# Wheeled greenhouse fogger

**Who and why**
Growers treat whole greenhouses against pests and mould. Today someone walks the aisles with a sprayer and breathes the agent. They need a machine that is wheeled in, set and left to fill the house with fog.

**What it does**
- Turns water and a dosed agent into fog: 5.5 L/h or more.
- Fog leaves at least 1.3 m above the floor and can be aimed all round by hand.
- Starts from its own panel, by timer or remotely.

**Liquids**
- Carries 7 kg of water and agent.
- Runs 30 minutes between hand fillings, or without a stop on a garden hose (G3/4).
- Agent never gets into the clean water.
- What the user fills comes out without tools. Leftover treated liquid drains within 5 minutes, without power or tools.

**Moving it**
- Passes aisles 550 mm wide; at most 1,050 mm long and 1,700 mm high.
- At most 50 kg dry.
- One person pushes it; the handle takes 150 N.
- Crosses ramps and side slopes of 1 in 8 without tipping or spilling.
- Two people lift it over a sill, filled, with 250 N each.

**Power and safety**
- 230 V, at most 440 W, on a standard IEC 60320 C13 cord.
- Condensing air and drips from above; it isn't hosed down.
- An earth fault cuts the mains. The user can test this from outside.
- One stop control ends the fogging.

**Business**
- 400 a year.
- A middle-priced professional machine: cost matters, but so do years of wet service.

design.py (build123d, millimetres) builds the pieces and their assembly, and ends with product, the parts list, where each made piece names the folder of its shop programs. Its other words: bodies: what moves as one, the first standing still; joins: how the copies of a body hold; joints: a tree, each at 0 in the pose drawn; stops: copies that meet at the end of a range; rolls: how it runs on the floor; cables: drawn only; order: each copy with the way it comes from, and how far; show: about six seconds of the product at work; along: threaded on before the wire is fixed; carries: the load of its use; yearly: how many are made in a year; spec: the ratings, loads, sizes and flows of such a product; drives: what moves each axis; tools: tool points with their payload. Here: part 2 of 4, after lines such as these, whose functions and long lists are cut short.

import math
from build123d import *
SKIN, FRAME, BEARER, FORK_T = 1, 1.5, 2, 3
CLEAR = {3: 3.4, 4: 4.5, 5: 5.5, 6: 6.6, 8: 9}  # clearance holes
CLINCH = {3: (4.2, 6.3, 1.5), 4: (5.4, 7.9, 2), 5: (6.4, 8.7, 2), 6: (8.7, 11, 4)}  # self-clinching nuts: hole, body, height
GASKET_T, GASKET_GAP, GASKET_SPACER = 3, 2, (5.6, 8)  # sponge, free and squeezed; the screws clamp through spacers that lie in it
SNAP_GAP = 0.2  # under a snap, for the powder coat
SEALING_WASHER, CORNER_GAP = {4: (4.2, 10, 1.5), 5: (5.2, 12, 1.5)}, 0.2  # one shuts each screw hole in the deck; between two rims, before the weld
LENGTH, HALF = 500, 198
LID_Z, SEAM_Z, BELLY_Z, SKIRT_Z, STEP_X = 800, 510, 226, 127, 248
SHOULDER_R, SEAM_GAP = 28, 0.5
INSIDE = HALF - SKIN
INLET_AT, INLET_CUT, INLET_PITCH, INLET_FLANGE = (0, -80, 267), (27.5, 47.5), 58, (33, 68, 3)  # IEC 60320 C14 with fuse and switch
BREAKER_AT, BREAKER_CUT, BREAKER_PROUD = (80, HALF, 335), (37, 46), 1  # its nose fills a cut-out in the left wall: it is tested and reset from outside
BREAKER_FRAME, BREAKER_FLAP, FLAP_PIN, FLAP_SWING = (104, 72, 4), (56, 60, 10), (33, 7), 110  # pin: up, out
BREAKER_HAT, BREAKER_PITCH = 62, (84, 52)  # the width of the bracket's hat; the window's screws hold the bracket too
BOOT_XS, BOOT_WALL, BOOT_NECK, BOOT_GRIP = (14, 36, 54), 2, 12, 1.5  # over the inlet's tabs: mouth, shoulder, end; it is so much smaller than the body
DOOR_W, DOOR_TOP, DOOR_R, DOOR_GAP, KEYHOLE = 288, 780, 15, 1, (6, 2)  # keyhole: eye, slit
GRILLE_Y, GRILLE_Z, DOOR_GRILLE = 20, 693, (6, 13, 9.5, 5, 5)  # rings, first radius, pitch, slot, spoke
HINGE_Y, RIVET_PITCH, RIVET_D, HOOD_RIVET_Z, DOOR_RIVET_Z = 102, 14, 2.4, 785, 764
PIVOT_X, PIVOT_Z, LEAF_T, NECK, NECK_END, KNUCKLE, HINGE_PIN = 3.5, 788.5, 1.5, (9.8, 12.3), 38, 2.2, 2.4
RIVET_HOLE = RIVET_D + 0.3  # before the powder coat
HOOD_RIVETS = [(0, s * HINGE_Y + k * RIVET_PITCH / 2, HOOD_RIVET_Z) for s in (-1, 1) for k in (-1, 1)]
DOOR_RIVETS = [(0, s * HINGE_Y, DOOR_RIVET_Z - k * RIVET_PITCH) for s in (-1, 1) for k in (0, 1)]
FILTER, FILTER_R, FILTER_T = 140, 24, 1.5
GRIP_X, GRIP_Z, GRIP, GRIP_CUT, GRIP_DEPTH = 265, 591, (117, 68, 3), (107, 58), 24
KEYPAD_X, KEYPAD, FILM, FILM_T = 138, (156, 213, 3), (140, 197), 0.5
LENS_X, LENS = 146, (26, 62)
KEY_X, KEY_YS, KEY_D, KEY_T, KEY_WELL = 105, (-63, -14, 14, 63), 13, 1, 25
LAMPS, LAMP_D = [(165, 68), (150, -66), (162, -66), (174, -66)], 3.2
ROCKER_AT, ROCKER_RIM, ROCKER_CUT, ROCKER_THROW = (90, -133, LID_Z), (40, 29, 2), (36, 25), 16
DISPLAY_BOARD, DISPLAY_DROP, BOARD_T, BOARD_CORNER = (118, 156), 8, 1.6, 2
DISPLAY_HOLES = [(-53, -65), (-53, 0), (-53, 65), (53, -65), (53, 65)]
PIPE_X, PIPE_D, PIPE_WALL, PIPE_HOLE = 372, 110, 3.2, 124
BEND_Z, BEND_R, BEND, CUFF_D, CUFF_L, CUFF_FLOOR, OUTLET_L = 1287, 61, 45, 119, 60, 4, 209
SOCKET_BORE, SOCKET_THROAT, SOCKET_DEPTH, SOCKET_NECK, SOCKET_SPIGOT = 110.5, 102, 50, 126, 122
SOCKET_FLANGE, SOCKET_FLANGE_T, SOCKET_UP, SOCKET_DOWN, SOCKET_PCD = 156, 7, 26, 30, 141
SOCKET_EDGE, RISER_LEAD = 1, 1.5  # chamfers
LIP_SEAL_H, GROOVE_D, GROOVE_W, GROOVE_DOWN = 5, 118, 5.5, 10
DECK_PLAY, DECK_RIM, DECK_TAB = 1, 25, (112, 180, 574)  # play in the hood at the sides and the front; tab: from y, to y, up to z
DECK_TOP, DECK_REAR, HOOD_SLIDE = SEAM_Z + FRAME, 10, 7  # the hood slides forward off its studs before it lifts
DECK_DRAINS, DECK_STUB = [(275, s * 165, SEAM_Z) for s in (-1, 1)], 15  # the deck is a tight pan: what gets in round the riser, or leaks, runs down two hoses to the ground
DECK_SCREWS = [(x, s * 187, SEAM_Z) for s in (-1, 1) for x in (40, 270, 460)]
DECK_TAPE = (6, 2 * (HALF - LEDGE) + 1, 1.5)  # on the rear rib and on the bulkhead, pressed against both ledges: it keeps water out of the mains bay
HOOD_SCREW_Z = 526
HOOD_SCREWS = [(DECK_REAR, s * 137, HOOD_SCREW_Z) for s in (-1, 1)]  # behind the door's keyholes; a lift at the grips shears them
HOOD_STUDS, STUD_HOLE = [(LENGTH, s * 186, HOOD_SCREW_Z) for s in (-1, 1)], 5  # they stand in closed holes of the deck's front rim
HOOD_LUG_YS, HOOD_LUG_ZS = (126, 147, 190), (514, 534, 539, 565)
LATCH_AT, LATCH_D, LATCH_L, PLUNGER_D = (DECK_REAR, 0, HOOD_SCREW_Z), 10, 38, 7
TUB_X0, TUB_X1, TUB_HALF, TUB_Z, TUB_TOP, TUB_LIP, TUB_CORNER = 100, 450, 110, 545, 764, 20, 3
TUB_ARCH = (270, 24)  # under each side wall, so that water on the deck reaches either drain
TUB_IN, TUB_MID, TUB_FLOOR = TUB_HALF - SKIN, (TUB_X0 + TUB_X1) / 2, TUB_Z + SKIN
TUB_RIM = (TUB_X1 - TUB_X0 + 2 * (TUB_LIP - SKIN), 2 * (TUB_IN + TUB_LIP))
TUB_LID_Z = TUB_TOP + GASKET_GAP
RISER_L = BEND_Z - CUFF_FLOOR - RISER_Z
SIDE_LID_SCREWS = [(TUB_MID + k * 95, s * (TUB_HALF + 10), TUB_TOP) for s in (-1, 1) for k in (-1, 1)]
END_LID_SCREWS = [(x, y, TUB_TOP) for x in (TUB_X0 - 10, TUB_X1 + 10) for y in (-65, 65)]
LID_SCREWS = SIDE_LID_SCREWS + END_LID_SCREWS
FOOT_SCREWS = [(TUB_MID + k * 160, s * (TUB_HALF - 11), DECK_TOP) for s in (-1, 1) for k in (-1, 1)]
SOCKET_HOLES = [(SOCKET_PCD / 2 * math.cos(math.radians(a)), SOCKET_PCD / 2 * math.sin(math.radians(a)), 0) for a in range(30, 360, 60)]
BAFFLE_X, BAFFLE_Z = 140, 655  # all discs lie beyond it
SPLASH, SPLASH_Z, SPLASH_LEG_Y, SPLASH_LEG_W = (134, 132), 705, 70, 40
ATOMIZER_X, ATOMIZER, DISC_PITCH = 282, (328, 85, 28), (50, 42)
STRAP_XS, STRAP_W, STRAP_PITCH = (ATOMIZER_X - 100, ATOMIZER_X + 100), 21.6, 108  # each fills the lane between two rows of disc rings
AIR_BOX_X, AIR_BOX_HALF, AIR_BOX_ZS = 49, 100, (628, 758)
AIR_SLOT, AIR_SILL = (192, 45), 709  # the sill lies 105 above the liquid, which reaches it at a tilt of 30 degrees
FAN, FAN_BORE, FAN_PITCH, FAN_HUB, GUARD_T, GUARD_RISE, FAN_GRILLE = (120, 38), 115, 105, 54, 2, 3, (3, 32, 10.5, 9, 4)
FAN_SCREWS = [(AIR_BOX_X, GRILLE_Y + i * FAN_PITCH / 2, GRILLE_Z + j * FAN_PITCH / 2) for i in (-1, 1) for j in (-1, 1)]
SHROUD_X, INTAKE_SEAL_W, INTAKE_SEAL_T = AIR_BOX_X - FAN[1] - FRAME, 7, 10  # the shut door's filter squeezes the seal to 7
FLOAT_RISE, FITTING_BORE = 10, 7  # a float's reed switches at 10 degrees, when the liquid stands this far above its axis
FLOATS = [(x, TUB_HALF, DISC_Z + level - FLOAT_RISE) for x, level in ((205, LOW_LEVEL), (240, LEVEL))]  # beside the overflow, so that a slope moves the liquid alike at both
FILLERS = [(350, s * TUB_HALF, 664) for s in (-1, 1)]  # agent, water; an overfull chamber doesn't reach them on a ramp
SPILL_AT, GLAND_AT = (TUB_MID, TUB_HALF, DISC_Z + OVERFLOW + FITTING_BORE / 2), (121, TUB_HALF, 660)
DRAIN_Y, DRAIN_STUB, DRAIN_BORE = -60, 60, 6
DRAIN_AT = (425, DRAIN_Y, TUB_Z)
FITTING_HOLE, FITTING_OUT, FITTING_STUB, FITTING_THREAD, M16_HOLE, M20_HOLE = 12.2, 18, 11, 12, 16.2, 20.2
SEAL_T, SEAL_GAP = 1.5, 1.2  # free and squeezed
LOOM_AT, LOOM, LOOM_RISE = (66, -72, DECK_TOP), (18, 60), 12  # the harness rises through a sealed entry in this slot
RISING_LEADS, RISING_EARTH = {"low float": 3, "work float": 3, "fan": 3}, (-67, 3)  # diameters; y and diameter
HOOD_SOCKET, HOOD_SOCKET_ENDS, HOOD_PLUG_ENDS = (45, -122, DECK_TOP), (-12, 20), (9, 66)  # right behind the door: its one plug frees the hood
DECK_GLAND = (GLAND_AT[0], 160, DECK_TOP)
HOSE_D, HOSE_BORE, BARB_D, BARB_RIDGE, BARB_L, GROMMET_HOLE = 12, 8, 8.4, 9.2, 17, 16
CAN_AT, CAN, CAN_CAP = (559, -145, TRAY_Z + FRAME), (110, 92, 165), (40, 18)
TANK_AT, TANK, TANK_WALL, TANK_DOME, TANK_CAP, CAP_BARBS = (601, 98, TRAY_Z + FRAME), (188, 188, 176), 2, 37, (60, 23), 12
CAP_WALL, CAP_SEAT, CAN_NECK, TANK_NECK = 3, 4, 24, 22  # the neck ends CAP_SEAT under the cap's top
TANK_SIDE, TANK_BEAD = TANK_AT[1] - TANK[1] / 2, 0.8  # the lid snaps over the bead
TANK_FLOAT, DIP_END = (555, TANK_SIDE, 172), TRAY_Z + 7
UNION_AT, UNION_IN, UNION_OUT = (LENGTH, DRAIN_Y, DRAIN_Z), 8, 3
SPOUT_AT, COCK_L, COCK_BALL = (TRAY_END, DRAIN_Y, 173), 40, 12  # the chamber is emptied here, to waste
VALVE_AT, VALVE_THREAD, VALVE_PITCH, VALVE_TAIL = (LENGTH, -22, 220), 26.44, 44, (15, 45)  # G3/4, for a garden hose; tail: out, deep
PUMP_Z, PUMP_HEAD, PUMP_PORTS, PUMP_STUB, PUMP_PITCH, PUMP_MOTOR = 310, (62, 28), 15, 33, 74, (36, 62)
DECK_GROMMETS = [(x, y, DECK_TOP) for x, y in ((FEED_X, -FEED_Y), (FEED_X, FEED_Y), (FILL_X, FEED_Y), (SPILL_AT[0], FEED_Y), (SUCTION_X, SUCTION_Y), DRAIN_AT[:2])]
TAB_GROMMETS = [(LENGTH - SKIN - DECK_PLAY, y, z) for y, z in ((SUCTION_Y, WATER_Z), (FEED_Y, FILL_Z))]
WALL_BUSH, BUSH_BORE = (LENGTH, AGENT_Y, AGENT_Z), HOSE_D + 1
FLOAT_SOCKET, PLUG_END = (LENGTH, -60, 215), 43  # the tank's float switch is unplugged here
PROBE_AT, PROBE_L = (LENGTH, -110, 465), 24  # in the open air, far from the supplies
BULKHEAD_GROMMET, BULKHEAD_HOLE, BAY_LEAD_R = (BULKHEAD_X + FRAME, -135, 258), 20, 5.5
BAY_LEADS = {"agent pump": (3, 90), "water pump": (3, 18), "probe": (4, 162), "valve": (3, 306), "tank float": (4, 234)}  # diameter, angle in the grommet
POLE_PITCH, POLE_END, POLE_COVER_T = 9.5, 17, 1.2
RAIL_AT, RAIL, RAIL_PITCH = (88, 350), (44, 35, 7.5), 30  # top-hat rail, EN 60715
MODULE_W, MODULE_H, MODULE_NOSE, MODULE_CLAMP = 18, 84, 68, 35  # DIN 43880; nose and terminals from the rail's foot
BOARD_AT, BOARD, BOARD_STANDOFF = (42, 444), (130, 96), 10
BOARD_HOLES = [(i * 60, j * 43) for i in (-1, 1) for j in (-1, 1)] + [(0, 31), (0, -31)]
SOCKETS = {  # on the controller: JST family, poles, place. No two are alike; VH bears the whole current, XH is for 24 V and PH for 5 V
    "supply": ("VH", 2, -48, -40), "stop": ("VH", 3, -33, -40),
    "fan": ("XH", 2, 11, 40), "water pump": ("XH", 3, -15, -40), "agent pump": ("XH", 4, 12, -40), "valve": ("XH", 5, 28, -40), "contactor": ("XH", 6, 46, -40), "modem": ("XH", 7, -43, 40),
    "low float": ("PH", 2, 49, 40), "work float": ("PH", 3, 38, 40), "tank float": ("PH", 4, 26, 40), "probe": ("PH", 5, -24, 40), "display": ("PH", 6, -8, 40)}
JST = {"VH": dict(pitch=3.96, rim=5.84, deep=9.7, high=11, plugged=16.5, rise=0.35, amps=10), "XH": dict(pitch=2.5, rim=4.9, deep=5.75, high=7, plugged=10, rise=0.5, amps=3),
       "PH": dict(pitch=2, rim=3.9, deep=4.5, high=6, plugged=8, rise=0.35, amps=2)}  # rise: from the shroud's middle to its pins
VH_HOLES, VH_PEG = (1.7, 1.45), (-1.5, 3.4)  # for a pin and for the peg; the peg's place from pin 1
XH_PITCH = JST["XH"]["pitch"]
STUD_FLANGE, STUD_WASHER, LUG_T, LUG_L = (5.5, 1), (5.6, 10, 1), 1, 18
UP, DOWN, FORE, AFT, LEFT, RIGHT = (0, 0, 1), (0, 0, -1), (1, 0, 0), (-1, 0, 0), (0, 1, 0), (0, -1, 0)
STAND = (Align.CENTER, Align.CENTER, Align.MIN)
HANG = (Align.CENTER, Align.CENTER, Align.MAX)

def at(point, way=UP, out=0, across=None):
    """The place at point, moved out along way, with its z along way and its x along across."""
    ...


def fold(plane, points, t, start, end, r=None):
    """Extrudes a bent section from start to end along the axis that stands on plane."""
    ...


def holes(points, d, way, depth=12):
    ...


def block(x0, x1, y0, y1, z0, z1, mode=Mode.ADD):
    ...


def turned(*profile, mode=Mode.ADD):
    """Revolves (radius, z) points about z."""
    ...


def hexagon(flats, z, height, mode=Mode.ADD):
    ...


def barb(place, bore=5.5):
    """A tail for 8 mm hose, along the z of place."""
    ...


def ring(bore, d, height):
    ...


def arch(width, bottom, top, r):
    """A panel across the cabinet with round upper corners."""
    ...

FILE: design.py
def make_hood_rear():
    with BuildPart() as wall:
        extrude(arch(2 * INSIDE, SEAM_Z + SEAM_GAP, LID_Z - SKIN, SHOULDER_R - SKIN), amount=SKIN, dir=FORE)
        extrude(arch(DOOR_W, SEAM_Z, DOOR_TOP, DOOR_R), amount=SKIN, dir=FORE, mode=Mode.SUBTRACT)
        holes(HOOD_RIVETS, RIVET_HOLE, FORE)
    return wall.part


def make_hood_front():
    with BuildPart() as wall:
        extrude(Pos(LENGTH, 0, 0) * arch(2 * INSIDE, SEAM_Z + SEAM_GAP, LID_Z - SKIN, SHOULDER_R - SKIN), amount=SKIN, dir=AFT)
        for x, y, z in TAB_GROMMETS:  # open below, so that the hood lifts off over the hoses
            extrude(Pos(LENGTH, y, 0) * arch(24, SEAM_Z, z + 12, 11), amount=SKIN, dir=AFT, mode=Mode.SUBTRACT)
        holes(HOOD_STUDS, 4, FORE)
    return wall.part


def make_hood_lug_left():
    """It reaches from the hood's rear wall over the deck's rim; its tongue lies behind the door."""
    (tongue, inner, outer), (bottom, shoulder, bridge, top), x = HOOD_LUG_YS, HOOD_LUG_ZS, DECK_REAR + 2 * FRAME
    with BuildPart() as lug:
        fold(Plane.XZ, [(x, bottom), (x, bridge), (SKIN + FRAME, bridge), (SKIN + FRAME, top)], FRAME, inner, outer)
        block(x - FRAME, x, tongue, inner, bottom, shoulder)
        holes(HOOD_SCREWS[1:], CLINCH[5][0], FORE)
    return lug.part


def make_hood_lug_right():
    with BuildPart() as lug:
        add(make_hood_lug_left())
        mirror(about=Plane.XZ, mode=Mode.REPLACE)
    return lug.part


def grille(rings, first, pitch, slot, spoke):
    """Ring slots about the fan's axis, crossed by four spokes."""
    with BuildSketch() as slots:
        with Locations((GRILLE_Y, GRILLE_Z)):
            for k in reversed(range(rings)):
                Circle(first + k * pitch + slot / 2)
                Circle(first + k * pitch - slot / 2, mode=Mode.SUBTRACT)
            for turn in (45, -45):
                Rectangle(DOOR_W, spoke, rotation=turn, mode=Mode.SUBTRACT)
    return slots.sketch


def make_door():
    bottom = SEAM_Z + DOOR_GAP
    with BuildPart() as door:
        extrude(arch(DOOR_W - 2 * DOOR_GAP, bottom, DOOR_TOP - DOOR_GAP, DOOR_R - DOOR_GAP), amount=SKIN, dir=FORE)
        with BuildSketch(Plane.YZ):
            add(grille(*DOOR_GRILLE))
            with Locations(*[p[1:] for p in HOOD_SCREWS]):
                Circle(KEYHOLE[0] / 2)
                Rectangle(KEYHOLE[1], HOOD_SCREW_Z - SEAM_Z, align=(Align.CENTER, Align.MAX))
        extrude(amount=SKIN, mode=Mode.SUBTRACT)
        holes(DOOR_RIVETS, RIVET_HOLE, FORE)
    return door.part


def make_hinge_base():
    """The pin is the y axis; the neck swings through a slot in the plate."""
    wall, rivets = SKIN - PIVOT_X, HOOD_RIVET_Z - PIVOT_Z
    with BuildPart() as base:
        with BuildSketch(Plane.XZ):
            Circle(KNUCKLE)
            Rectangle(-wall, 2 * KNUCKLE, align=(Align.MAX, Align.CENTER))
        extrude(amount=5, both=True)
        block(wall, wall + LEAF_T, -12, 12, rivets - 3.5, 6)
        block(wall, 5, -3.1, 3.1, rivets - 4, 3, Mode.SUBTRACT)
        for s in (-1, 1):  # friction cartridges
            block(wall, 3, s * 9.5, s * 22, -3, 3)
        with Locations(at((0, 0, 0), LEFT)):
            Cylinder(HINGE_PIN / 2, 20)
        holes([(wall, s * RIVET_PITCH / 2, rivets) for s in (-1, 1)], RIVET_D + 0.1, FORE)
    return base.part


def make_hinge_leaf():
    """Its goose-neck reaches round the top of the opening, so that the door swings clear of it."""
    wall, rivet, (inner, outer) = SKIN - PIVOT_X, DOOR_RIVET_Z - PIVOT_Z, NECK
    with BuildPart() as leaf:
        with BuildSketch(Plane.XZ):
            Circle(outer)
            Circle(inner, mode=Mode.SUBTRACT)
            Polygon((0, 0), (wall, -7), (wall, -16), (16, -16), (16, 16 * math.tan(math.radians(NECK_END))), align=None, mode=Mode.INTERSECT)
            with Locations(Rot(0, 0, NECK_END)):
                Rectangle(outer - 0.5, outer - inner, align=(Align.MIN, Align.CENTER))
            Circle(KNUCKLE)
            Circle(HINGE_PIN / 2 + 0.03, mode=Mode.SUBTRACT)
        extrude(amount=3, both=True)
        block(wall, wall + LEAF_T, -5.5, 5.5, rivet - RIVET_PITCH - 5, -inner - 0.5)
        holes([(wall, 0, rivet - k * RIVET_PITCH) for k in (0, 1)], RIVET_D + 0.1, FORE, 4)
    return leaf.part


def make_door_latch():
    """The rim's face is z = 0. A push on the door lets the plunger spring out by 10."""
    r = LATCH_D / 2
    with BuildPart() as barrel:
        turned((0, 1.5), (r + 1.5, 1.5), (r + 1.5, 0), (r, 0), (r, -LATCH_L), (0, -LATCH_L))
        with BuildSketch(Plane.XZ):  # snap wedges
            Polygon((r - 0.5, -FRAME - SNAP_GAP), (r + 0.6, -FRAME - SNAP_GAP), (r - 0.5, -10), align=None)
            mirror(about=Plane.YZ)
        extrude(amount=1.5, both=True)
        Cylinder(PLUNGER_D / 2 + 0.03, LATCH_L, mode=Mode.SUBTRACT)
    return barrel.part


def make_latch_plunger():
    with BuildPart() as plunger:
        with Locations((0, 0, DECK_REAR - SKIN)):
            Cylinder(PLUNGER_D / 2, 24, align=HANG)
            Cylinder(LATCH_D / 2, 3, align=HANG)  # magnet
    return plunger.part


def make_blind_rivet():
    grip = SKIN + LEAF_T
    with BuildPart() as rivet:
        turned((0.7, 1), (1.8, 0.8), (2.5, 0.3), (2.5, 0), (RIVET_D / 2, 0), (RIVET_D / 2, -grip), (1.75, -grip), (1.75, -grip - 1), (1.2, -grip - 2.4), (0, -grip - 2.4), (0, 0.3), (0.7, 0.3))
    return rivet.part


def make_mesh_frame():
    with BuildPart() as frame:
        with BuildSketch():
            RectangleRounded(FILTER, FILTER, FILTER_R)
            Circle(65, mode=Mode.SUBTRACT)
        extrude(amount=FILTER_T)
    return frame.part


def make_intake_mesh():
    with BuildPart() as mesh:
        with BuildSketch():
            Circle(67)
            for y in range(-62, 63, 2):
                with Locations((0, y)):
                    Rectangle(2 * math.sqrt(64 ** 2 - y ** 2), 1.2, mode=Mode.SUBTRACT)
        extrude(amount=0.4)
    return mesh.part


def make_grip():
    """The panel's face is z = 0; the fingers hook up behind the lip at +y."""
    w, h = GRIP_CUT[0] - 0.4, GRIP_CUT[1] - 0.4
    with BuildPart() as grip:
        with BuildSketch():
            RectangleRounded(*GRIP[:2], 5)
        extrude(amount=GRIP[2])
        fillet(grip.faces().sort_by(Axis.Z)[-1].edges(), 1.5)
        with BuildSketch():
            RectangleRounded(w, h, 2)
        extrude(amount=-GRIP_DEPTH)
        with BuildSketch(Plane.YZ) as pocket:
            Polygon((2 - h / 2, GRIP[2]), (2 - h / 2, 2 - GRIP_DEPTH), (h / 2 - 2, 2 - GRIP_DEPTH), (h / 2 - 2, 0), (h / 2 - 10, 0), (h / 2 - 10, GRIP[2]), align=None)
            fillet(pocket.vertices().group_by(Axis.Y)[0].sort_by(Axis.X)[0], 16)
        extrude(amount=w / 2 - 2.5, both=True, mode=Mode.SUBTRACT)
        with BuildSketch(Plane.XZ):  # snap tabs
            Polygon((w / 2 - 0.5, -SKIN - SNAP_GAP), (w / 2 + 0.8, -SKIN - SNAP_GAP), (w / 2 - 0.5, -10), align=None)
            mirror(about=Plane.YZ)
        extrude(amount=10, both=True)
    return grip.part


def keypad_sheet(size, t, wells):
    with BuildPart() as sheet:
        with BuildSketch():
            RectangleRounded(*size, 3)
            with Locations((LENS_X - KEYPAD_X, 0)):
                RectangleRounded(*LENS, 2, mode=Mode.SUBTRACT)
            if wells:
                with Locations(*[(KEY_X - KEYPAD_X, y) for y in KEY_YS]):
                    Circle(KEY_WELL / 2, mode=Mode.SUBTRACT)
            with Locations(*[(x - KEYPAD_X, y) for x, y in LAMPS]):
                Circle(LAMP_D / 2, mode=Mode.SUBTRACT)
        extrude(amount=t)
    return sheet.part


def make_keypad_plate():
    return keypad_sheet(KEYPAD[:2], KEYPAD[2], wells=True)


def make_keypad_film():
    """Rubber: it seals the key wells, and sinks into them with less force than a switch asks."""
    return keypad_sheet(FILM, FILM_T, wells=False)


def make_display_lens():
    with BuildPart() as lens:
        with BuildSketch():
            RectangleRounded(LENS[0] - 0.2, LENS[1] - 0.2, 2)
        extrude(amount=KEYPAD[2])
    return lens.part


def make_key():
    with BuildPart() as key:
        Cylinder(KEY_D / 2, KEY_T, align=STAND)
    return key.part


def make_light_pipe():
    with BuildPart() as pipe:
        Cylinder(LAMP_D / 2 - 0.05, 9, align=HANG)
    return pipe.part


def make_tact_switch():
    with BuildPart() as switch:
        Box(6, 6, 3.5, align=STAND)
        Cylinder(1.75, DISPLAY_DROP + KEYPAD[2], align=STAND)
    return switch.part


def bare_board(size, screws):
    with BuildPart() as board:
        with BuildSketch():
            RectangleRounded(*size, BOARD_CORNER)
            with Locations(*screws):
                Circle(1.6, mode=Mode.SUBTRACT)
        extrude(amount=BOARD_T)
    return board.part


def make_display_board():
    return bare_board(DISPLAY_BOARD, DISPLAY_HOLES)


def make_controller_board():
    pitch, (pin, peg) = JST["VH"]["pitch"], VH_HOLES
    with BuildPart() as board:
        add(bare_board(BOARD, BOARD_HOLES))
        for family, poles, u, v in SOCKETS.values():
            if family == "VH":
                first = Vector(u - (poles - 1) * pitch / 2, v + JST["VH"]["rise"])
                holes([first + Vector(k * pitch, 0) for k in range(poles)], pin, UP)
                holes([first + Vector(VH_PEG)], peg, UP)
    return board.part


def header(name):
    """A shrouded JST header of the controller, with its keyed plug pushed home."""
    family, poles, _, _ = SOCKETS[name]
    size = JST[family]
    w = (poles - 1) * size["pitch"]
    with BuildPart() as socket:
        Box(w + size["rim"], size["deep"], size["high"], align=STAND)
        Box(w + size["rim"] - 1.7, size["deep"] - 1.6, size["plugged"], align=STAND)
        block(-w / 2 - 0.5, w / 2 + 0.5, size["deep"] / 2 - 0.7, size["deep"], 2.5, size["high"], Mode.SUBTRACT)
    return socket.part


def make_display_socket():
    """JST XH, six poles, side entry, with its keyed plug pushed home."""
    w = 5 * XH_PITCH
    with BuildPart() as socket:
        block(-w / 2 - 2.45, w / 2 + 2.45, -3, 6, 0, 6)
        block(-w / 2 - 1.6, w / 2 + 1.6, 6, 9, 0.9, 5.1)
    return socket.part


def make_rocker_housing():
    w, h = ROCKER_CUT[0] - 0.3, ROCKER_CUT[1] - 0.3
    with BuildPart() as housing:
        with BuildSketch():
            RectangleRounded(*ROCKER_RIM[:2], 1.5)
        extrude(amount=ROCKER_RIM[2])
        Box(w, h, 17, align=HANG)
        with BuildSketch(Plane.XZ):  # snap wedges
            Polygon((w / 2 - 0.5, -SKIN - SNAP_GAP), (w / 2 + 0.7, -SKIN - SNAP_GAP), (w / 2 - 0.5, -11), align=None)
            mirror(about=Plane.YZ)
        extrude(amount=5, both=True)
        block(-15.5, 15.5, -10.2, 10.2, -7, 3, Mode.SUBTRACT)
        holes([(0, 0, 0)], 2.06, LEFT, 23)
        with Locations(*[(x, -6, -17) for x in (-10, 0, 10)]):
            Box(0.8, 6.3, 9, align=HANG)
    return housing.part


def rocker(length, width, rise):
    """Its pivot is the y axis; the end at +x stands up."""
    with BuildPart() as key:
        with BuildSketch(Plane.XZ):
            Polygon((-length / 2, -1), (length / 2, -2), (length / 2, rise / 2), (length / 2 - 2, rise), (0, rise / 2), (-length / 2, rise / 3), align=None)
        extrude(amount=width / 2, both=True)
        with Locations(at((0, 0, 0), LEFT)):
            Cylinder(1, width + 2.6)
    return key.part


# ---- Deck and chamber
def make_deck():
    """A tight pan. Its four corners are TIG welded shut, reliefs and all, and it is leak-tested full of water before it is coated."""
    x0, x1, y, top, bend = DECK_REAR, LENGTH - SKIN - DECK_PLAY, INSIDE - DECK_PLAY, SEAM_Z + DECK_RIM, 2 * FRAME
    with BuildPart() as deck:
        fold(Plane.YZ, [(-y, top), (-y, SEAM_Z), (y, SEAM_Z), (y, top)], FRAME, x0 + bend, x1 - bend)
        fold(Plane.XZ, [(x0, top), (x0, SEAM_Z), (x1, SEAM_Z), (x1, top)], FRAME, bend - y, y - bend)
        for x, i in ((x0, 1), (x1, -1)):
            for s in (-1, 1):  # the rims lap at the corners, for the weld; its bead isn't drawn
                block(x + i * (FRAME + CORNER_GAP), x + i * bend, s * y, s * (y - FRAME), SEAM_Z + bend, top)
                block(x, x + i * FRAME, s * (y - bend), s * y, SEAM_Z + bend, top)
        block(x1 - FRAME, x1, DECK_TAB[0], DECK_TAB[1], top, DECK_TAB[2])
        with BuildSketch(Plane.XY.offset(SEAM_Z)):
            with Locations(LOOM_AT[:2]):
                SlotOverall(*LOOM[::-1], rotation=90)
        extrude(amount=FRAME, mode=Mode.SUBTRACT)
        holes(DECK_DRAINS, DRAIN_BORE, UP)
        holes(DECK_SCREWS, CLEAR[5], UP)
        holes(FOOT_SCREWS, CLEAR[4], UP)
        holes([HOOD_SOCKET], M20_HOLE, UP)
        holes(DECK_GROMMETS, GROMMET_HOLE, UP)
        holes(TAB_GROMMETS, GROMMET_HOLE, FORE, 4)
        holes([DECK_GLAND], M16_HOLE, UP)
        holes(HOOD_STUDS, STUD_HOLE, FORE)
        holes(HOOD_SCREWS, CLEAR[5], FORE, 4)
        holes([LATCH_AT], LATCH_D + 0.3, FORE, 4)
    return deck.part


def make_chamber_trough():
    x0, x1, z = TUB_X0, TUB_X1, TUB_TOP - SKIN
    with BuildPart() as trough:
        fold(Plane.XZ, [(x0 + SKIN - TUB_LIP, z), (x0, z), (x0, TUB_Z), (x1, TUB_Z), (x1, z), (x1 - SKIN + TUB_LIP, z)], SKIN, -TUB_IN, TUB_IN)
        with BuildSketch(Plane.YZ.offset(x0)):
            with Locations((0, AIR_SILL + AIR_SLOT[1] / 2)):
                RectangleRounded(*AIR_SLOT, 6)
        extrude(amount=SKIN, mode=Mode.SUBTRACT)
        holes(END_LID_SCREWS, CLINCH[4][0], UP)
        holes([DRAIN_AT], DRAIN_BORE, UP)
    return trough.part


def weld_tail(length):
    """Welded under a floor, z = 0, so that nothing stands proud above it."""
    with BuildPart() as stub:
        turned((0, 0), (10, 0), (10, -2), (6, -2), (6, -length), (0, -length))
        barb(at((0, 0, -length), DOWN))
        Cylinder(DRAIN_BORE / 2, length, align=HANG, mode=Mode.SUBTRACT)
    return stub.part


def make_air_box():
    """It leads the fan's air up to the slot under the chamber's rim. Its corners are welded shut."""
    x, y, (z0, z1), bend = AIR_BOX_X, AIR_BOX_HALF, AIR_BOX_ZS, 2 * SKIN
    with BuildPart() as box:
        fold(Plane.XY, [(TUB_X0, y), (x, y), (x, -y), (TUB_X0, -y)], SKIN, z0 + bend, z1 - bend)
        fold(Plane.XZ, [(TUB_X0, z1), (x, z1), (x, z0), (TUB_X0, z0)], SKIN, bend - y, y - bend)
        for s in (-1, 1):
            block(x + bend, TUB_X0, s * y, s * (y - SKIN), z0 + SKIN + 0.2, z1 - SKIN - 0.2)
            for z in (z0, z1 - SKIN):
                block(x + bend, TUB_X0, s * (y - bend), s * y, z, z + SKIN)
        extrude(Plane.YZ.offset(x) * grille(*FAN_GRILLE), amount=SKIN, dir=FORE, mode=Mode.SUBTRACT)  # guards the fan when the lid is off
        holes(FAN_SCREWS, CLINCH[4][0], FORE)
    return box.part


def make_fan_shroud():
    with BuildPart() as shroud:
        with BuildSketch():
            RectangleRounded(FILTER + 2, FILTER + 2, FILTER_R + 1)
            Circle(FAN_BORE / 2, mode=Mode.SUBTRACT)
            with GridLocations(FAN_PITCH, FAN_PITCH, 2, 2):
                Circle(CLEAR[4] / 2, mode=Mode.SUBTRACT)
        extrude(amount=FRAME)
    return shroud.part


def make_intake_seal():
    """It closes the way from the door's filter to the fan, so that the fan draws no air out of the cabinet."""
    with BuildPart() as seal:
        with BuildSketch():
            RectangleRounded(FILTER, FILTER, FILTER_R)
            RectangleRounded(FILTER - 2 * INTAKE_SEAL_W, FILTER - 2 * INTAKE_SEAL_W, FILTER_R - INTAKE_SEAL_W, mode=Mode.SUBTRACT)
        extrude(amount=INTAKE_SEAL_T)
    return seal.part


def chamber_side(side, fittings, glands):
    with BuildPart() as wall:
        fold(Plane.YZ, [(TUB_HALF - TUB_LIP, DECK_TOP), (TUB_HALF, DECK_TOP), (TUB_HALF, TUB_TOP - SKIN), (TUB_IN + TUB_LIP, TUB_TOP - SKIN)], SKIN, TUB_MID - TUB_RIM[0] / 2, TUB_MID + TUB_RIM[0] / 2)
        with BuildSketch(Plane.XZ):
            with Locations((TUB_MID, DECK_TOP)):
                RectangleRounded(TUB_ARCH[0], 2 * TUB_ARCH[1], 10)
        extrude(amount=-TUB_HALF, mode=Mode.SUBTRACT)
        if side < 0:
            mirror(about=Plane.XZ, mode=Mode.REPLACE)
        holes([p for p in SIDE_LID_SCREWS + FOOT_SCREWS if p[1] * side > 0], CLINCH[4][0], UP)
        holes(fittings, FITTING_HOLE, LEFT)
        if glands:
            holes(glands, M16_HOLE, LEFT)
    return wall.part


def make_chamber_side_left():
    return chamber_side(1, [FILLERS[1], SPILL_AT], [GLAND_AT, *FLOATS])


def make_chamber_side_right():
    return chamber_side(-1, FILLERS[:1], [])


def make_baffle():
    """It turns the fan's air down onto the liquid, and keeps spray off the fan."""
    with BuildPart() as baffle:
        fold(Plane.XZ, [(BAFFLE_X + TUB_LIP, TUB_LID_Z), (BAFFLE_X, TUB_LID_Z), (BAFFLE_X, BAFFLE_Z)], SKIN, 1.5 - TUB_IN, TUB_IN - 1.5)
    return baffle.part


def make_splash_plate():
    """It hangs under the outlet: fog flows round it, and the discs' coarse drops fall back."""
    y = SPLASH_LEG_Y
    with BuildPart() as plate:
        fold(Plane.YZ, [(y + TUB_LIP, TUB_LID_Z), (y, TUB_LID_Z), (y, SPLASH_Z), (-y, SPLASH_Z), (-y, TUB_LID_Z), (-y - TUB_LIP, TUB_LID_Z)], SKIN, PIPE_X - SPLASH_LEG_W / 2, PIPE_X + SPLASH_LEG_W / 2)
        with BuildSketch(Plane.XY.offset(SPLASH_Z)):
            with Locations((PIPE_X, 0)):
                RectangleRounded(*SPLASH, 20)
        extrude(amount=-SKIN)
    return plate.part


def make_chamber_lid():
    with BuildPart() as lid:
        with BuildSketch(Plane.XY.offset(TUB_LID_Z)):
            with Locations((TUB_MID, 0)):
                RectangleRounded(*TUB_RIM, TUB_CORNER)
        extrude(amount=BEARER)
        holes([(PIPE_X, 0, TUB_LID_Z)], SOCKET_SPIGOT + 0.6, UP)
        holes(LID_SCREWS, CLEAR[4], UP)
    return lid.part


def make_lid_gasket():
    with BuildPart() as gasket:
        with BuildSketch():
            RectangleRounded(*TUB_RIM, TUB_CORNER)
            RectangleRounded(TUB_X1 - TUB_X0, 2 * TUB_HALF, TUB_CORNER, mode=Mode.SUBTRACT)
            with Locations(*[(x - TUB_MID, y) for x, y, _ in LID_SCREWS]):
                Circle(GASKET_SPACER[1] / 2 - 0.1, mode=Mode.SUBTRACT)  # it grips the spacers, so that none drops out
        extrude(amount=GASKET_T)
    return gasket.part


def make_socket_gasket():
    with BuildPart() as gasket:
        add(ring(SOCKET_SPIGOT + 1, SOCKET_FLANGE, GASKET_T))
        holes(SOCKET_HOLES, GASKET_SPACER[1] + 0.2, UP)
    return gasket.part


def make_atomizer_strap():
    """The chamber's floor is z = 0; the feet lie on washers round the studs' flanges."""
    y, foot, end = ATOMIZER[1] / 2 + 0.15, STUD_FLANGE[1], STRAP_PITCH / 2 + 7
    with BuildPart() as strap:
        fold(Plane.YZ, [(-end, foot), (-y, foot), (-y, ATOMIZER[2]), (y, ATOMIZER[2]), (y, foot), (end, foot)], SKIN, -STRAP_W / 2, STRAP_W / 2)
        holes([(0, s * STRAP_PITCH / 2, 0) for s in (-1, 1)], CLEAR[4], UP)
    return strap.part


def make_atomizer():
    length, width, height = ATOMIZER
    with BuildPart() as module:
        with BuildSketch():
            RectangleRounded(length, width, 12)
        extrude(amount=height)
        fillet(module.faces().sort_by(Axis.Z)[-1].edges(), 2)
        with Locations((0, 0, height)):
            with GridLocations(*DISC_PITCH, 6, 2):  # twelve 20 mm discs under their clamping rings
                Cylinder(14, 2)
                Cylinder(9, 5, mode=Mode.SUBTRACT)
        with Locations((12 - length / 2, 0, height)):  # cable entry
            Cylinder(6, 10, align=STAND)
        with Locations((length / 2 - 10, 0, height)):  # its own dry-run probe
            Box(5, 20, 12, align=STAND)
    return module.part


def make_fan_frame():
    """The outlet face is z = 0."""
    size, depth = FAN
    with BuildPart() as frame:
        with BuildSketch(Plane.XY, Plane.XY.offset(depth - 5)):
            RectangleRounded(size, size, 6)
        extrude(amount=5)
        Cylinder(size / 2 - 0.2, depth, align=STAND)
        with GridLocations(FAN_PITCH, FAN_PITCH, 2, 2):  # closed corners, for through screws
            Cylinder(4.5, depth, align=STAND)
            Hole(2.15)
        Hole(FAN_BORE / 2)
        Cylinder(FAN_HUB / 2, 4.5, align=STAND)
        Cylinder(2, 24, align=STAND)
        with PolarLocations((FAN_BORE + FAN_HUB) / 4, 4):
            Box((FAN_BORE - FAN_HUB) / 2 + 2, 4.5, 4.5, align=STAND)
    return frame.part


def make_fan_rotor():
    low, high, tip = 5, FAN[1] - 1, FAN_BORE / 2 - 1.5
    with BuildPart() as blade:
        for r, lean in ((FAN_HUB / 2 - 8, 52), (tip + 2, 30)):
            with BuildSketch(Plane((r, 0, (low + high) / 2), (0, math.cos(math.radians(lean)), math.sin(math.radians(lean))), FORE)):
                Rectangle((high - low - 4) / math.sin(math.radians(lean)), 1.6)
        loft()
        Cylinder(tip, FAN[1], align=STAND, mode=Mode.INTERSECT)
    with BuildPart() as rotor:
        with Locations((0, 0, low)):
            Cylinder(FAN_HUB / 2, high - low, align=STAND)
        fillet(rotor.edges().group_by(Axis.Z)[-1], 2)
        with PolarLocations(0, 5):
            add(blade.part)
        Cylinder(2.03, 24.1, align=STAND, mode=Mode.SUBTRACT)
    return rotor.part

def make_fan_guard():
    """Its rings stand off the blades on four legs."""
    eye = FAN_PITCH / math.sqrt(2)
    with BuildPart() as guard:
        with BuildSketch(Plane.XY.offset(GUARD_RISE)):
            for r in range(58, 2, -8):
                Circle(r + 0.8)
                Circle(r - 0.8, mode=Mode.SUBTRACT)
            for turn in (45, -45):
                Rectangle(2 * (eye - 6), 2, rotation=turn)
        extrude(amount=GUARD_T)
        with PolarLocations(eye - 7, 4, 45):
            Box(2, 2, GUARD_RISE, align=STAND)
        with PolarLocations(eye - 4, 4, 45):
            Box(6, 2, GUARD_T, align=STAND)
        with GridLocations(FAN_PITCH, FAN_PITCH, 2, 2):
            Cylinder(4.5, GUARD_T, align=STAND)
            Hole(CLEAR[4] / 2)
    return guard.part


# ---- Mist duct
def make_riser_socket():
    """The flange's underside is z = 0."""
    seat, groove = SOCKET_UP - SOCKET_DEPTH, SOCKET_UP - GROOVE_DOWN
    with BuildPart() as socket:
        turned((0, -SOCKET_DOWN), (SOCKET_SPIGOT / 2, -SOCKET_DOWN), (SOCKET_SPIGOT / 2, 0), (SOCKET_FLANGE / 2, 0), (SOCKET_FLANGE / 2, SOCKET_FLANGE_T), (SOCKET_NECK / 2, SOCKET_FLANGE_T), (SOCKET_NECK / 2, SOCKET_UP), (0, SOCKET_UP))
        chamfer(socket.edges().group_by(Axis.Z)[0] + socket.edges().group_by(Axis.Z)[-1], SOCKET_EDGE)
        turned((0, -SOCKET_DOWN), (SOCKET_THROAT / 2, -SOCKET_DOWN), (SOCKET_THROAT / 2, seat), (SOCKET_BORE / 2, seat), (SOCKET_BORE / 2, SOCKET_UP - SOCKET_EDGE), (SOCKET_BORE / 2 + SOCKET_EDGE, SOCKET_UP), (0, SOCKET_UP), mode=Mode.SUBTRACT)
        with Locations((0, 0, groove)):
            Cylinder(GROOVE_D / 2, GROOVE_W, mode=Mode.SUBTRACT)
        holes(SOCKET_HOLES, CLEAR[4], UP, 2 * SOCKET_FLANGE_T)
    return socket.part


def make_riser_seal():
    """A U-ring, drawn free: its lips point down and press lightly, so that the riser turns with 1.3 N m and pulls out with 25 N."""
    r, groove, h = PIPE_D / 2, GROOVE_D / 2, LIP_SEAL_H / 2
    with BuildPart() as seal:
        turned((r + 0.4, h), (groove - 0.2, h), (groove - 0.2, 0.8), (groove + 0.3, -h), (groove - 0.9, -h), (groove - 1.4, 0.5), (r + 1.6, 0.5), (r + 0.5, -h), (r - 0.7, -h), (r + 0.4, 0.8))
    return seal.part


def make_riser():
    with BuildPart() as pipe:
        add(ring(PIPE_D - 2 * PIPE_WALL, PIPE_D, RISER_L))
        chamfer(pipe.edges().group_by(Axis.Z)[0].sort_by(SortBy.LENGTH)[-1], RISER_LEAD)  # leads into the seal
    return pipe.part


def make_outlet_tube():
    return ring(PIPE_D - 2 * PIPE_WALL, PIPE_D, OUTLET_L)


BEND_END = Pos(BEND_R, 0, 0) * Rot(0, BEND, 0) * Pos(-BEND_R, 0, 0)


def make_elbow():
    """The bend starts at z = 0."""
    bore = PIPE_D / 2 - PIPE_WALL
    with BuildPart() as cuff:
        turned((bore, 0), (CUFF_D / 2 - 1, 0), (CUFF_D / 2, 1), (CUFF_D / 2, CUFF_L - 1), (CUFF_D / 2 - 1, CUFF_L), (PIPE_D / 2 + 1, CUFF_L), (PIPE_D / 2 + 0.1, CUFF_L - 1), (PIPE_D / 2 + 0.1, CUFF_FLOOR), (bore, CUFF_FLOOR))
    with BuildPart() as elbow:
        with BuildSketch():
            Circle(PIPE_D / 2)
            Circle(bore, mode=Mode.SUBTRACT)
        revolve(axis=Axis((BEND_R, 0, 0), LEFT), revolution_arc=BEND)
        with Locations(Rot(180, 0, 0), BEND_END):
            add(cuff.part)
    return elbow.part


# ---- Liquid
def make_can():
    top, neck = CAN[2], CAN_CAP[0] / 2 - CAP_WALL
    with BuildPart() as can:
        for less, mode in ((0, Mode.ADD), (1.2, Mode.SUBTRACT)):
            with BuildPart(mode=mode) as body:
                with Locations((0, 0, top / 2)):
                    Box(*(v - 2 * less for v in CAN))
                fillet(body.edges(), 12 - less)
        turned((0, top - 1.2), (30, top - 1.2), (30, top), (23, top + 8), (neck, top + 8), (neck, top + CAN_NECK), (0, top + CAN_NECK))
        turned((0, top - 2), (28, top - 2), (28, top), (22.5, top + 6.6), (neck - 2, top + 6.6), (neck - 2, top + CAN_NECK), (0, top + CAN_NECK), mode=Mode.SUBTRACT)
    return can.part


def cap_ring(d, height, flutes=0):
    """Its top is z = 0. It turns round the insert, and draws that down on the neck."""
    with BuildPart() as cap:
        Cylinder(d / 2, height, align=HANG)
        fillet(cap.edges().group_by(Axis.Z)[-1], 1.5)
        with Locations((0, 0, -CAP_SEAT / 2)):
            Cylinder(d / 2 - CAP_WALL, height, align=HANG, mode=Mode.SUBTRACT)
        Hole(d / 2 - CAP_WALL - 5)
        if flutes:
            with PolarLocations(d / 2 + 3, flutes):
                Cylinder(4, height - 5, align=HANG, mode=Mode.SUBTRACT)
    return cap.part


def cap_insert(d, tails):
    """Its top is z = 0. It keeps still, and lifts out with its hoses; the first tail has a dip hose, and a small hole is the vent."""
    neck = d / 2 - CAP_WALL
    with BuildPart() as insert:
        turned((0, 0), (neck - 5.3, 0), (neck - 5.3, -CAP_SEAT / 2), (neck - 0.5, -CAP_SEAT / 2), (neck - 0.5, -CAP_SEAT), (0, -CAP_SEAT))
        for y in tails:
            barb(at((0, y, 2)))
        barb(at((0, tails[0], -CAP_SEAT - 2), DOWN))
        holes([(0, y, 0) for y in tails], 5.5, UP)
        holes([(-9, 0, 0)], neck / 8, UP)
    return insert.part


def tank_band(outer, inner, z, height):
    """A band round the tank, between two distances from its wall."""
    with BuildPart() as band:
        with BuildSketch(Plane.XY.offset(z)):
            for grow, mode in ((outer, Mode.ADD), (inner, Mode.SUBTRACT)):
                RectangleRounded(TANK[0] + 2 * grow, TANK[1] + 2 * grow, 30 + grow, mode=mode)
        extrude(amount=height)
    return band.part


def make_tank():
    with BuildPart() as tank:
        for less, mode in ((0, Mode.ADD), (TANK_WALL, Mode.SUBTRACT)):
            with BuildPart(mode=mode) as body:
                with BuildSketch(Plane.XY.offset(less)):
                    RectangleRounded(TANK[0] - 2 * less, TANK[1] - 2 * less, 30 - less)
                extrude(amount=TANK[2])
                fillet(body.faces().sort_by(Axis.Z)[0].edges(), 6 - less)
        add(tank_band(TANK_BEAD, -1, TANK[2] - 2, 2))
        holes([Vector(TANK_FLOAT) - Vector(TANK_AT)], M16_HOLE, LEFT)  # drilled for the float switch
    return tank.part


def make_tank_lid():
    """The tank's rim is z = 0."""
    neck = TANK_CAP[0] / 2 - CAP_WALL
    with BuildPart() as lid:
        for less, mode in ((0, Mode.ADD), (TANK_WALL, Mode.SUBTRACT)):
            grow = TANK_WALL - less + TANK_BEAD + 0.1
            with BuildPart(mode=mode) as dome:
                with BuildSketch(Plane.XY.offset(-5)):
                    RectangleRounded(TANK[0] + 2 * grow, TANK[1] + 2 * grow, 30 + grow)
                extrude(amount=TANK_DOME + 5 - less)
                fillet(dome.faces().sort_by(Axis.Z)[-1].edges(), 28 - less)
        add(tank_band(TANK_WALL, -3, 0, 2))  # seats on the rim
        add(tank_band(TANK_WALL, 0.2, -5, 3 - SNAP_GAP))  # snaps under the bead
        turned((0, TANK_DOME - 1), (neck, TANK_DOME - 1), (neck, TANK_DOME + TANK_NECK), (0, TANK_DOME + TANK_NECK))
        Hole(neck - 3)
    return lid.part


def make_fitting_elbow():
    """Its flange, z = 0, bears on a sealing ring outside the wall, which shuts the way along the thread; the tail points along x."""
    bore = FITTING_BORE / 2
    with BuildPart() as elbow:
        hexagon(17, 0, 11)
        Cylinder(10, 2, align=STAND)
        Cylinder(6.5, FITTING_OUT + 6.5, align=STAND)
        with Locations(at((0, 0, FITTING_OUT), FORE)):
            Cylinder(5.5, FITTING_STUB, align=STAND)
        barb(at((FITTING_STUB, 0, FITTING_OUT), FORE))
        turned((0, 0), (6, 0), (6, 10), (bore, 10), (bore, FITTING_OUT + bore), (0, FITTING_OUT + bore), mode=Mode.SUBTRACT)
        holes([(FITTING_STUB, 0, FITTING_OUT)], 5.5, FORE, 2 * FITTING_STUB)
    return elbow.part


def make_fitting_sleeve():
    with BuildPart() as sleeve:
        turned((0, 2), (9, 2), (10, 1), (10, 0), (6, 0), (6, 0.5 - FITTING_THREAD), (5.5, -FITTING_THREAD), (0, -FITTING_THREAD))
        Hole(FITTING_BORE / 2)
        hexagon(8, -2, 4, Mode.SUBTRACT)
    return sleeve.part


def make_float_stem():
    """Its flange faces the wall at z = 0, from inside; the hinge of the float lies along x."""
    with BuildPart() as stem:
        turned((0, -19), (7.3, -19), (8, -18), (8, 0), (11.5, 0), (11.5, 3), (5, 3), (5, 12), (0, 12))
        block(-4, 4, -8, -3.5, 3, 52)  # holds the reed contact
        block(-2, 2, -4, 4, 11, 19)
        with Locations(at((0, 1, 16), FORE)):
            Cylinder(1, 12)
    return stem.part


def make_float():
    with BuildPart() as body:
        with Locations((0, 0, 21)):
            Cylinder(8.5, 31, align=STAND)
        block(-6, 6, -2, 4, 13, 22)
        block(-2.1, 2.1, -4, 5, 12, 21, Mode.SUBTRACT)
        block(-9, 9, -9, -2, 12, 53, Mode.SUBTRACT)
        holes([(0, 1, 16)], 2.06, FORE, 14)
    return body.part


def gland(d, flats, height, lead, seat):
    """The wall is z = 0; the dome nut is drawn tight on its lead."""
    r = flats / 2 - 0.4
    with BuildPart() as part:
        hexagon(flats, seat, 4.5)
        hexagon(flats, 6.5, 8)
        turned((0, -8), (d / 2 - 0.7, -8), (d / 2, -7.3), (d / 2, 7), (r, 7), (r, height - 6), (r - 1, height - 2), (r - 3, height), (0, height))
        Hole(lead / 2)
    return part.part


def nut(d, flats, height):
    with BuildPart() as part:
        hexagon(flats, 0, height)
        edge = flats * 0.05
        turned((0, 0), (flats / 2, 0), (flats * 0.6, edge), (flats * 0.6, height - edge), (flats / 2, height), (0, height), mode=Mode.INTERSECT)
        Hole(d / 2)
    return part.part


def lock_nut(d, flats, height, overall):
    """ISO 10511, with its nylon collar."""
    with BuildPart() as part:
        hexagon(flats, 0, height)
        turned((0, height), (0.47 * flats, height), (0.4 * flats, overall), (0, overall))
        Hole(d / 2)
    return part.part


def make_spout():
    with BuildPart() as spout:
        hexagon(13, 0, 4)
        turned((0, -8), (5, -8), (5, 1), (3, 1), (3, 7), (3.5, 7), (3, 12), (3.5, 12), (2.7, 18), (0, 18))
        Hole(2)
    return spout.part


def make_cock_body():
    """The ball is the origin; the spout screws in from +x."""
    half = COCK_L / 2
    with BuildPart() as body:
        with BuildSketch(Plane.YZ):
            RegularPolygon(8.5, 6, major_radius=False)
        extrude(amount=half, both=True)
        Cylinder(6, 12, align=STAND)
        barb(at((-half, 0, 0), AFT))
        holes([(0, 0, 0)], 5.5, FORE, COCK_L)
        holes([(half, 0, 0)], 10, FORE, 18)
        Sphere(COCK_BALL / 2 + 0.03, mode=Mode.SUBTRACT)
        Cylinder(2.53, 12, align=STAND, mode=Mode.SUBTRACT)
    return body.part


def make_cock_handle():
    """Ball, stem and wings, shut."""
    with BuildPart() as handle:
        Sphere(COCK_BALL / 2)
        Cylinder(2.5, 13, align=STAND)
        with BuildSketch(Plane.XY.offset(12.1)):
            Circle(6)
            SlotOverall(32, 5, rotation=90)
        extrude(amount=7)
        holes([(0, 0, 0)], 5.5, LEFT, 2 * COCK_BALL)
    return handle.part


def make_inlet_valve():
    """The front wall's face is z = 0, and the tail points along x."""
    r, (out, deep) = VALVE_THREAD / 2, VALVE_TAIL
    with BuildPart() as valve:
        turned((0, 14), (r - 1, 14), (r, 13), (r, -FRAME), (12, -FRAME), (12, -deep - 13), (0, -deep - 13))
        with BuildSketch(Plane.XY.offset(-FRAME)):
            Circle(17)
            SlotCenterToCenter(VALVE_PITCH, 12, rotation=90)
        extrude(amount=-8)
        block(-15, 15, -15, 15, -deep - 45, -deep - 13)  # coil
        with Locations(at((0, 0, -deep), FORE)):
            Cylinder(6, out, align=STAND)
        barb(at((out, 0, -deep), FORE))
        turned((0, 14), (7.5, 14), (7.5, -deep - 5), (0, -deep - 5), mode=Mode.SUBTRACT)
        holes([(out, 0, -deep)], 5.5, FORE, 2 * out)
        holes([(0, s * VALVE_PITCH / 2, 0) for s in (-1, 1)], 4, UP, 20)  # M4 brass inserts
    return valve.part


def make_inlet_cap():
    """It keeps dirt out while no hose is on."""
    r = VALVE_THREAD / 2
    with BuildPart() as cap:
        turned((r, 2), (r + 2, 2), (r + 2, 15), (r + 1, 16), (0, 16), (0, 14), (r, 14))
    return cap.part


def wall_fitting():
    """A hexagon on the wall, z = 0, and an M12 thread through it."""
    hexagon(17, 0, UNION_OUT)
    turned((0, 0), (6, 0), (6, 0.7 - UNION_IN), (5.3, -UNION_IN), (0, -UNION_IN))


def make_drain_union():
    with BuildPart() as union:
        wall_fitting()
        barb(at((0, 0, UNION_OUT)))
        barb(at((0, 0, -UNION_IN), DOWN))
        Hole(2.75)
    return union.part


def make_float_socket():
    with BuildPart() as socket:
        wall_fitting()
        Cylinder(6, UNION_OUT + 9, align=STAND)
    return socket.part


def make_float_plug():
    with BuildPart() as plug:
        turned((6, UNION_OUT + 1), (7.5, UNION_OUT + 1), (7.5, 18), (6, 18), (6, 32), (3.5, PLUG_END), (0, PLUG_END), (0, UNION_OUT + 9), (6, UNION_OUT + 9))
    return plug.part


def make_humidity_probe():
    with BuildPart() as probe:
        wall_fitting()
        Cylinder(6, PROBE_L, align=STAND)
        with Locations((0, 0, PROBE_L - 9)):
            with PolarLocations(5, 6):  # slots of its filter cap
                Box(4, 2, 12, mode=Mode.SUBTRACT)
    return probe.part


def make_pump_case():
    """The bracket's face is z = 0, and the ports point along y."""
    (d, depth), track = PUMP_HEAD, PUMP_PORTS + 9
    with BuildPart() as pump:
        with BuildSketch():
            SlotCenterToCenter(PUMP_PITCH, 14, rotation=90)
        extrude(amount=3)
        Cylinder(d / 2, depth, align=STAND)
        fillet(pump.faces().sort_by(Axis.Z)[-1].edges(), 3)
        turned((0, 0), (PUMP_MOTOR[0] / 2, 0), (PUMP_MOTOR[0] / 2, -22), (16, -22), (16, -PUMP_MOTOR[1]), (0, -PUMP_MOTOR[1]))  # gearbox and motor
        with Locations((0, 0, 6)):
            Cylinder(track, depth, align=STAND, mode=Mode.SUBTRACT)
        Cylinder(3, 22, align=STAND)
        for s in (-1, 1):
            with Locations(at((s * PUMP_PORTS, 22, depth / 2), LEFT)):
                Cylinder(6, PUMP_STUB - 22, align=STAND)
            barb(at((s * PUMP_PORTS, PUMP_STUB, depth / 2), LEFT))
        holes([(s * PUMP_PORTS, PUMP_STUB - 10, depth / 2) for s in (-1, 1)], 5.5, LEFT, 20)
        holes([(0, s * PUMP_PITCH / 2, 0) for s in (-1, 1)], CLEAR[4], UP)
    return pump.part


def make_pump_rotor():
    with BuildPart() as rotor:
        with Locations((0, 0, 6.2), (0, 0, 22)):
            Cylinder(18, 2, align=STAND)
        with Locations((0, 0, 8)):
            Cylinder(5, 14, align=STAND)
            with PolarLocations(15, 3):  # rollers
                Cylinder(6.5, 14, align=STAND)
        Cylinder(3.03, 22.1, align=STAND, mode=Mode.SUBTRACT)
    return rotor.part


def make_hose_clip():
    with BuildPart() as clip:
        with BuildSketch():
            Circle(HOSE_D / 2 + 0.5)
            with Locations((HOSE_D / 2 + 1, 0)):
                Rectangle(3, 4)
            Circle(HOSE_D / 2 - 0.15, mode=Mode.SUBTRACT)
        extrude(amount=6)
    return clip.part


def rubber_grommet(hole, bores):
    """The panel lies from z = 0 down to -FRAME, and the lower lip has a lead-in. bores: diameter and place of each."""
    r = hole / 2
    with BuildPart() as part:
        turned((0, 2), (r + 2.5, 2), (r + 2.5, 0), (r, 0), (r, -FRAME), (r + 1, -FRAME), (r + 1, -FRAME - 0.5), (r - 0.3, -FRAME - 2.5), (0, -FRAME - 2.5))
        for d, place in bores:
            holes([place], d, UP)
    return part.part


def make_bulkhead_grommet():
    """It closes round each lead; it is slit to take leads with their plugs on."""
    return rubber_grommet(BULKHEAD_HOLE, [(d, Vector(-BAY_LEAD_R, 0, 0).rotate(Axis.Z, turn)) for d, turn in BAY_LEADS.values()])


def make_wall_bush():
    """The wall's face is z = 0. The hose slides in its smooth bore."""
    r, bore = GROMMET_HOLE / 2 - 0.15, BUSH_BORE / 2
    with BuildPart() as bush:
        turned((bore, 1), (bore + 1, 2), (r + 2, 2), (r + 2, 0), (r, 0), (r, -8), (bore + 0.7, -8), (bore, -7))
        with BuildSketch(Plane.XZ):  # snap wedges
            Polygon((r - 0.5, -FRAME - SNAP_GAP), (r + 0.6, -FRAME - SNAP_GAP), (r - 0.5, -7), align=None)
            mirror(about=Plane.YZ)
        extrude(amount=1.5, both=True)
        block(-1, 1, 0, GROMMET_HOLE, -GROMMET_HOLE, GROMMET_HOLE, Mode.SUBTRACT)  # the slit lets it close to go in
    return bush.part


def make_harness_grommet():
    """It stands well above the deck, z = 0, and closes round each lead; it is slit to take leads with their plugs on."""
    with BuildPart() as part:
        for grow, z, height in ((5, 0, LOOM_RISE), (0, -FRAME, FRAME), (2.4, -FRAME - 2.5, 2.5)):
            with BuildSketch(Plane.XY.offset(z)):
                SlotOverall(LOOM[1] + grow, LOOM[0] + grow, rotation=90)
            extrude(amount=height)
        for y, d in [(socket_place(name)[1], d) for name, d in RISING_LEADS.items()] + [RISING_EARTH]:
            holes([(0, y - LOOM_AT[1], 0)], d, UP, 3 * LOOM_RISE)
    return part.part


def make_deck_tape():
    with BuildPart() as tape:
        Box(*DECK_TAPE)
    return tape.part


# ---- Electrics
def pole(supply, k):
    """Terminal k of a supply, in its own coordinates."""
    length, width, height = supply["size"]
    return (length - POLE_END) / 2, 3 - width / 2 + (k + 0.5) * POLE_PITCH, height - 10.5


def power_supply(supply):
    (length, width, height), poles = supply["size"], [pole(supply, k) for k in range(supply["poles"])]
    edge = length / 2 - POLE_END
    with BuildPart() as case:
        block(-length / 2, edge, -width / 2, width / 2, 0, height)
        Box(length, width, 1.5, align=STAND)
        block(edge, length / 2 - 2, poles[0][1] - POLE_PITCH / 2, poles[-1][1] + POLE_PITCH / 2, 0, height - 13)
        with Locations(*poles):
            Cylinder(3.3, 2.5, align=HANG)
        with Locations((edge - 42, 0, height)):
            with GridLocations(36, 8, 2, int(width / 8) - 2):
                Box(30, 4, 3, mode=Mode.SUBTRACT)
        if height > 35:  # its own fan
            with Locations((40 - length / 2, 0, height)):
                for r in (30, 22, 14):
                    Cylinder(r, 3, mode=Mode.SUBTRACT)
                    Cylinder(r - 5, 1.5, align=HANG)
        with GridLocations(*supply["holes"], 2, 2):
            Cylinder(supply["thread"], supply["screw_in"] + 1.5, align=STAND)  # tapped bushes in the base
            Cylinder(supply["thread"] / 2, supply["screw_in"] + 1.5, align=STAND, mode=Mode.SUBTRACT)
    return case.part


def terminal_cover(supply):
    """It clips over the terminal strip, in the supply's coordinates, and closes round each lead."""
    (length, _, height), t = supply["size"], POLE_COVER_T
    x0, x1, y0, y1 = length / 2 - POLE_END, length / 2 - 2, pole(supply, -0.5)[1], pole(supply, supply["poles"] - 0.5)[1]
    with BuildPart() as cover:
        block(x0, x1 + t, y0 - t, y1 + t, height - 18, height - 2)
        block(x0, x1, y0, y1, height - 18, height - 2 - t, Mode.SUBTRACT)
        for k, d in supply["leads"].items():
            holes([(*pole(supply, k)[:2], height - 2)], d + 0.2, UP, 4 * t)
    return cover.part


def make_din_rail():
    length, width, height = RAIL
    with BuildPart() as rail:
        fold(Plane.YZ, [(-width / 2, height - 1), (-13.5, height - 1), (-13.5, 0), (13.5, 0), (13.5, height - 1), (width / 2, height - 1)], 1, -length / 2, length / 2, 0.8)
        holes([(s * RAIL_PITCH / 2, 0, 0) for s in (-1, 1)], CLEAR[4], UP)
    return rail.part


def rail_module(modules):
    """DIN 43880 case; the rail's foot is z = 0."""
    w, h, top = modules * MODULE_W, MODULE_H / 2, RAIL[2]
    with BuildPart() as case:
        with BuildSketch(Plane.YZ):
            Polygon((0, top), (RAIL[1] / 2, top), (RAIL[1] / 2, top - 1), (RAIL[1] / 2 - 0.7, top - 1), (RAIL[1] / 2 + 1, 3), (h, 3), (h, 52), (22.5, 52), (22.5, MODULE_NOSE), (0, MODULE_NOSE), align=None)
            mirror(about=Plane.YZ)
        extrude(amount=w / 2 - 0.1, both=True)
        with Locations((0, 0, 52)):
            with GridLocations(w / 2, MODULE_H - 18, 2, 2):  # terminal screws
                Cylinder(3, 8, mode=Mode.SUBTRACT)
        block(4 - w / 2, w / 2 - 4, 2, 9, MODULE_NOSE, MODULE_NOSE + 4 * modules)
        if modules > 1:  # the breaker's test button
            with Locations((0, -12, MODULE_NOSE)):
                Cylinder(4, 2, align=STAND)
    return case.part


def make_breaker_window():
    """The wall is z = 0. It has its gasket on its back, and the flap's pin lies along x."""
    (width, height, t), (up, out) = BREAKER_FRAME, FLAP_PIN
    with BuildPart() as frame:
        with BuildSketch():
            RectangleRounded(width, height, 6)
            Rectangle(BREAKER_CUT[0] + 3, BREAKER_CUT[1] + 3, mode=Mode.SUBTRACT)
            with GridLocations(*BREAKER_PITCH, 2, 2):
                Circle(CLEAR[3] / 2, mode=Mode.SUBTRACT)
        extrude(amount=t)
        for s in (-1, 1):
            block(s * 18.2, s * 24, up - 2.5, up + 2.5, t, out)
            with Locations(at((s * 18.2, up, out), (s, 0, 0))):
                Cylinder(2.5, 5.8, align=STAND)
        with Locations(at((0, up, out), FORE)):
            Cylinder(1, 40)
    return frame.part


def make_breaker_flap():
    """Shut, in the window's coordinates: it hangs from its pin, and clicks onto the frame."""
    (width, height, depth), t, (up, out) = BREAKER_FLAP, BREAKER_FRAME[2], FLAP_PIN
    with BuildPart() as flap:
        for less, mode in ((0, Mode.ADD), (1.5, Mode.SUBTRACT)):
            with BuildSketch(Plane.XY.offset(t)):
                RectangleRounded(width - 2 * less, height - 2 * less, 4 - less)
            extrude(amount=depth - less, mode=mode)
        block(-10, 10, -height / 2, -height / 2 - 5, t + depth - 2, t + depth)  # finger lift
        block(-18, 18, height / 2, up, out - 2.5, out + 2.5)
        with Locations(at((0, up, out), FORE)):
            Cylinder(2.5, 36)
            Cylinder(1.03, 36, mode=Mode.SUBTRACT)
    return flap.part


def make_inlet():
    """The panel's face is z = 0; the cord plugs in above, the switch lies below."""
    w, h, t = INLET_FLANGE
    with BuildPart() as inlet:
        with BuildSketch() as flange:
            Polygon((w / 2, 8 - h / 2), (w / 2, h / 2 - 8), (0, h / 2 + 2), (-w / 2, h / 2 - 8), (-w / 2, 8 - h / 2), (0, -h / 2 - 2), align=None)
            fillet(flange.vertices().filter_by(lambda v: abs(v.X) < 1), 11)
        extrude(amount=t)
        with BuildSketch():
            RectangleRounded(INLET_CUT[0] - 0.4, INLET_CUT[1] - 0.4, 1.5)
        extrude(amount=-24)
        with BuildSketch(Plane.XY.offset(t)):
            Polygon((-12.2, 5.5), (12.2, 5.5), (12.2, 17), (7.5, 22), (-7.5, 22), (-12.2, 17), align=None)
        extrude(amount=-17, mode=Mode.SUBTRACT)
        with Locations((-7, 11.5, -14), (7, 11.5, -14), (0, 15.5, -14)):  # pins
            Box(2, 4, 14, align=STAND)
        block(-11, 11, -4, 3.5, t - 0.6, t, Mode.SUBTRACT)  # fuse drawer
        block(-10.2, 10.2, -21.5, -6.5, -4, t, Mode.SUBTRACT)
        holes([(0, -14, 1.5)], 2.06, FORE, 23)
        with Locations(*[(x, y, -24) for x in (-7, 7) for y in (-14, 0)], (0, 15.5, -24)):  # tabs
            Box(0.8, 4.8, 8, align=HANG)
        with Locations(*[(0, s * INLET_PITCH / 2, t) for s in (-1, 1)]):
            CounterSinkHole(CLEAR[3] / 2, 3.4, t, 90)
    return inlet.part


def make_inlet_boot():
    """In the inlet's coordinates. It is stretched over the body, and covers the tabs, which stay live when the breaker trips."""
    mouth, shoulder, end = BOOT_XS
    body = (*(v - 0.4 - BOOT_GRIP for v in INLET_CUT), 1)
    with BuildPart() as boot:
        for grow, mode in ((BOOT_WALL, Mode.ADD), (0, Mode.SUBTRACT)):
            for z, (w, h, r) in ((mouth, body), (shoulder, body), (end, (BOOT_NECK, BOOT_NECK, 4))):
                with BuildSketch(Plane.XY.offset(-z)):
                    RectangleRounded(w + 2 * grow, h + 2 * grow, r + grow)
            loft(ruled=True, mode=mode)
    return boot.part


def make_hood_socket():
    """The deck is z = 0."""
    low, high = HOOD_SOCKET_ENDS
    with BuildPart() as socket:
        hexagon(27, SEAL_GAP, 5)
        turned((0, low), (9.3, low), (10, low + 0.7), (10, SEAL_GAP + 1), (11.5, SEAL_GAP + 1), (11.5, high - 0.5), (11, high), (0, high))
    return socket.part


def make_hood_plug():
    """In the socket's coordinates, screwed home."""
    (low, high), face = HOOD_PLUG_ENDS, HOOD_SOCKET_ENDS[1]
    with BuildPart() as plug:
        turned((11.5, low), (13.5, low), (13.5, 30), (11, 32), (11, high - 12), (9.5, high - 11), (9.5, high - 2), (7.5, high), (0, high), (0, face), (11.5, face))
    return plug.part
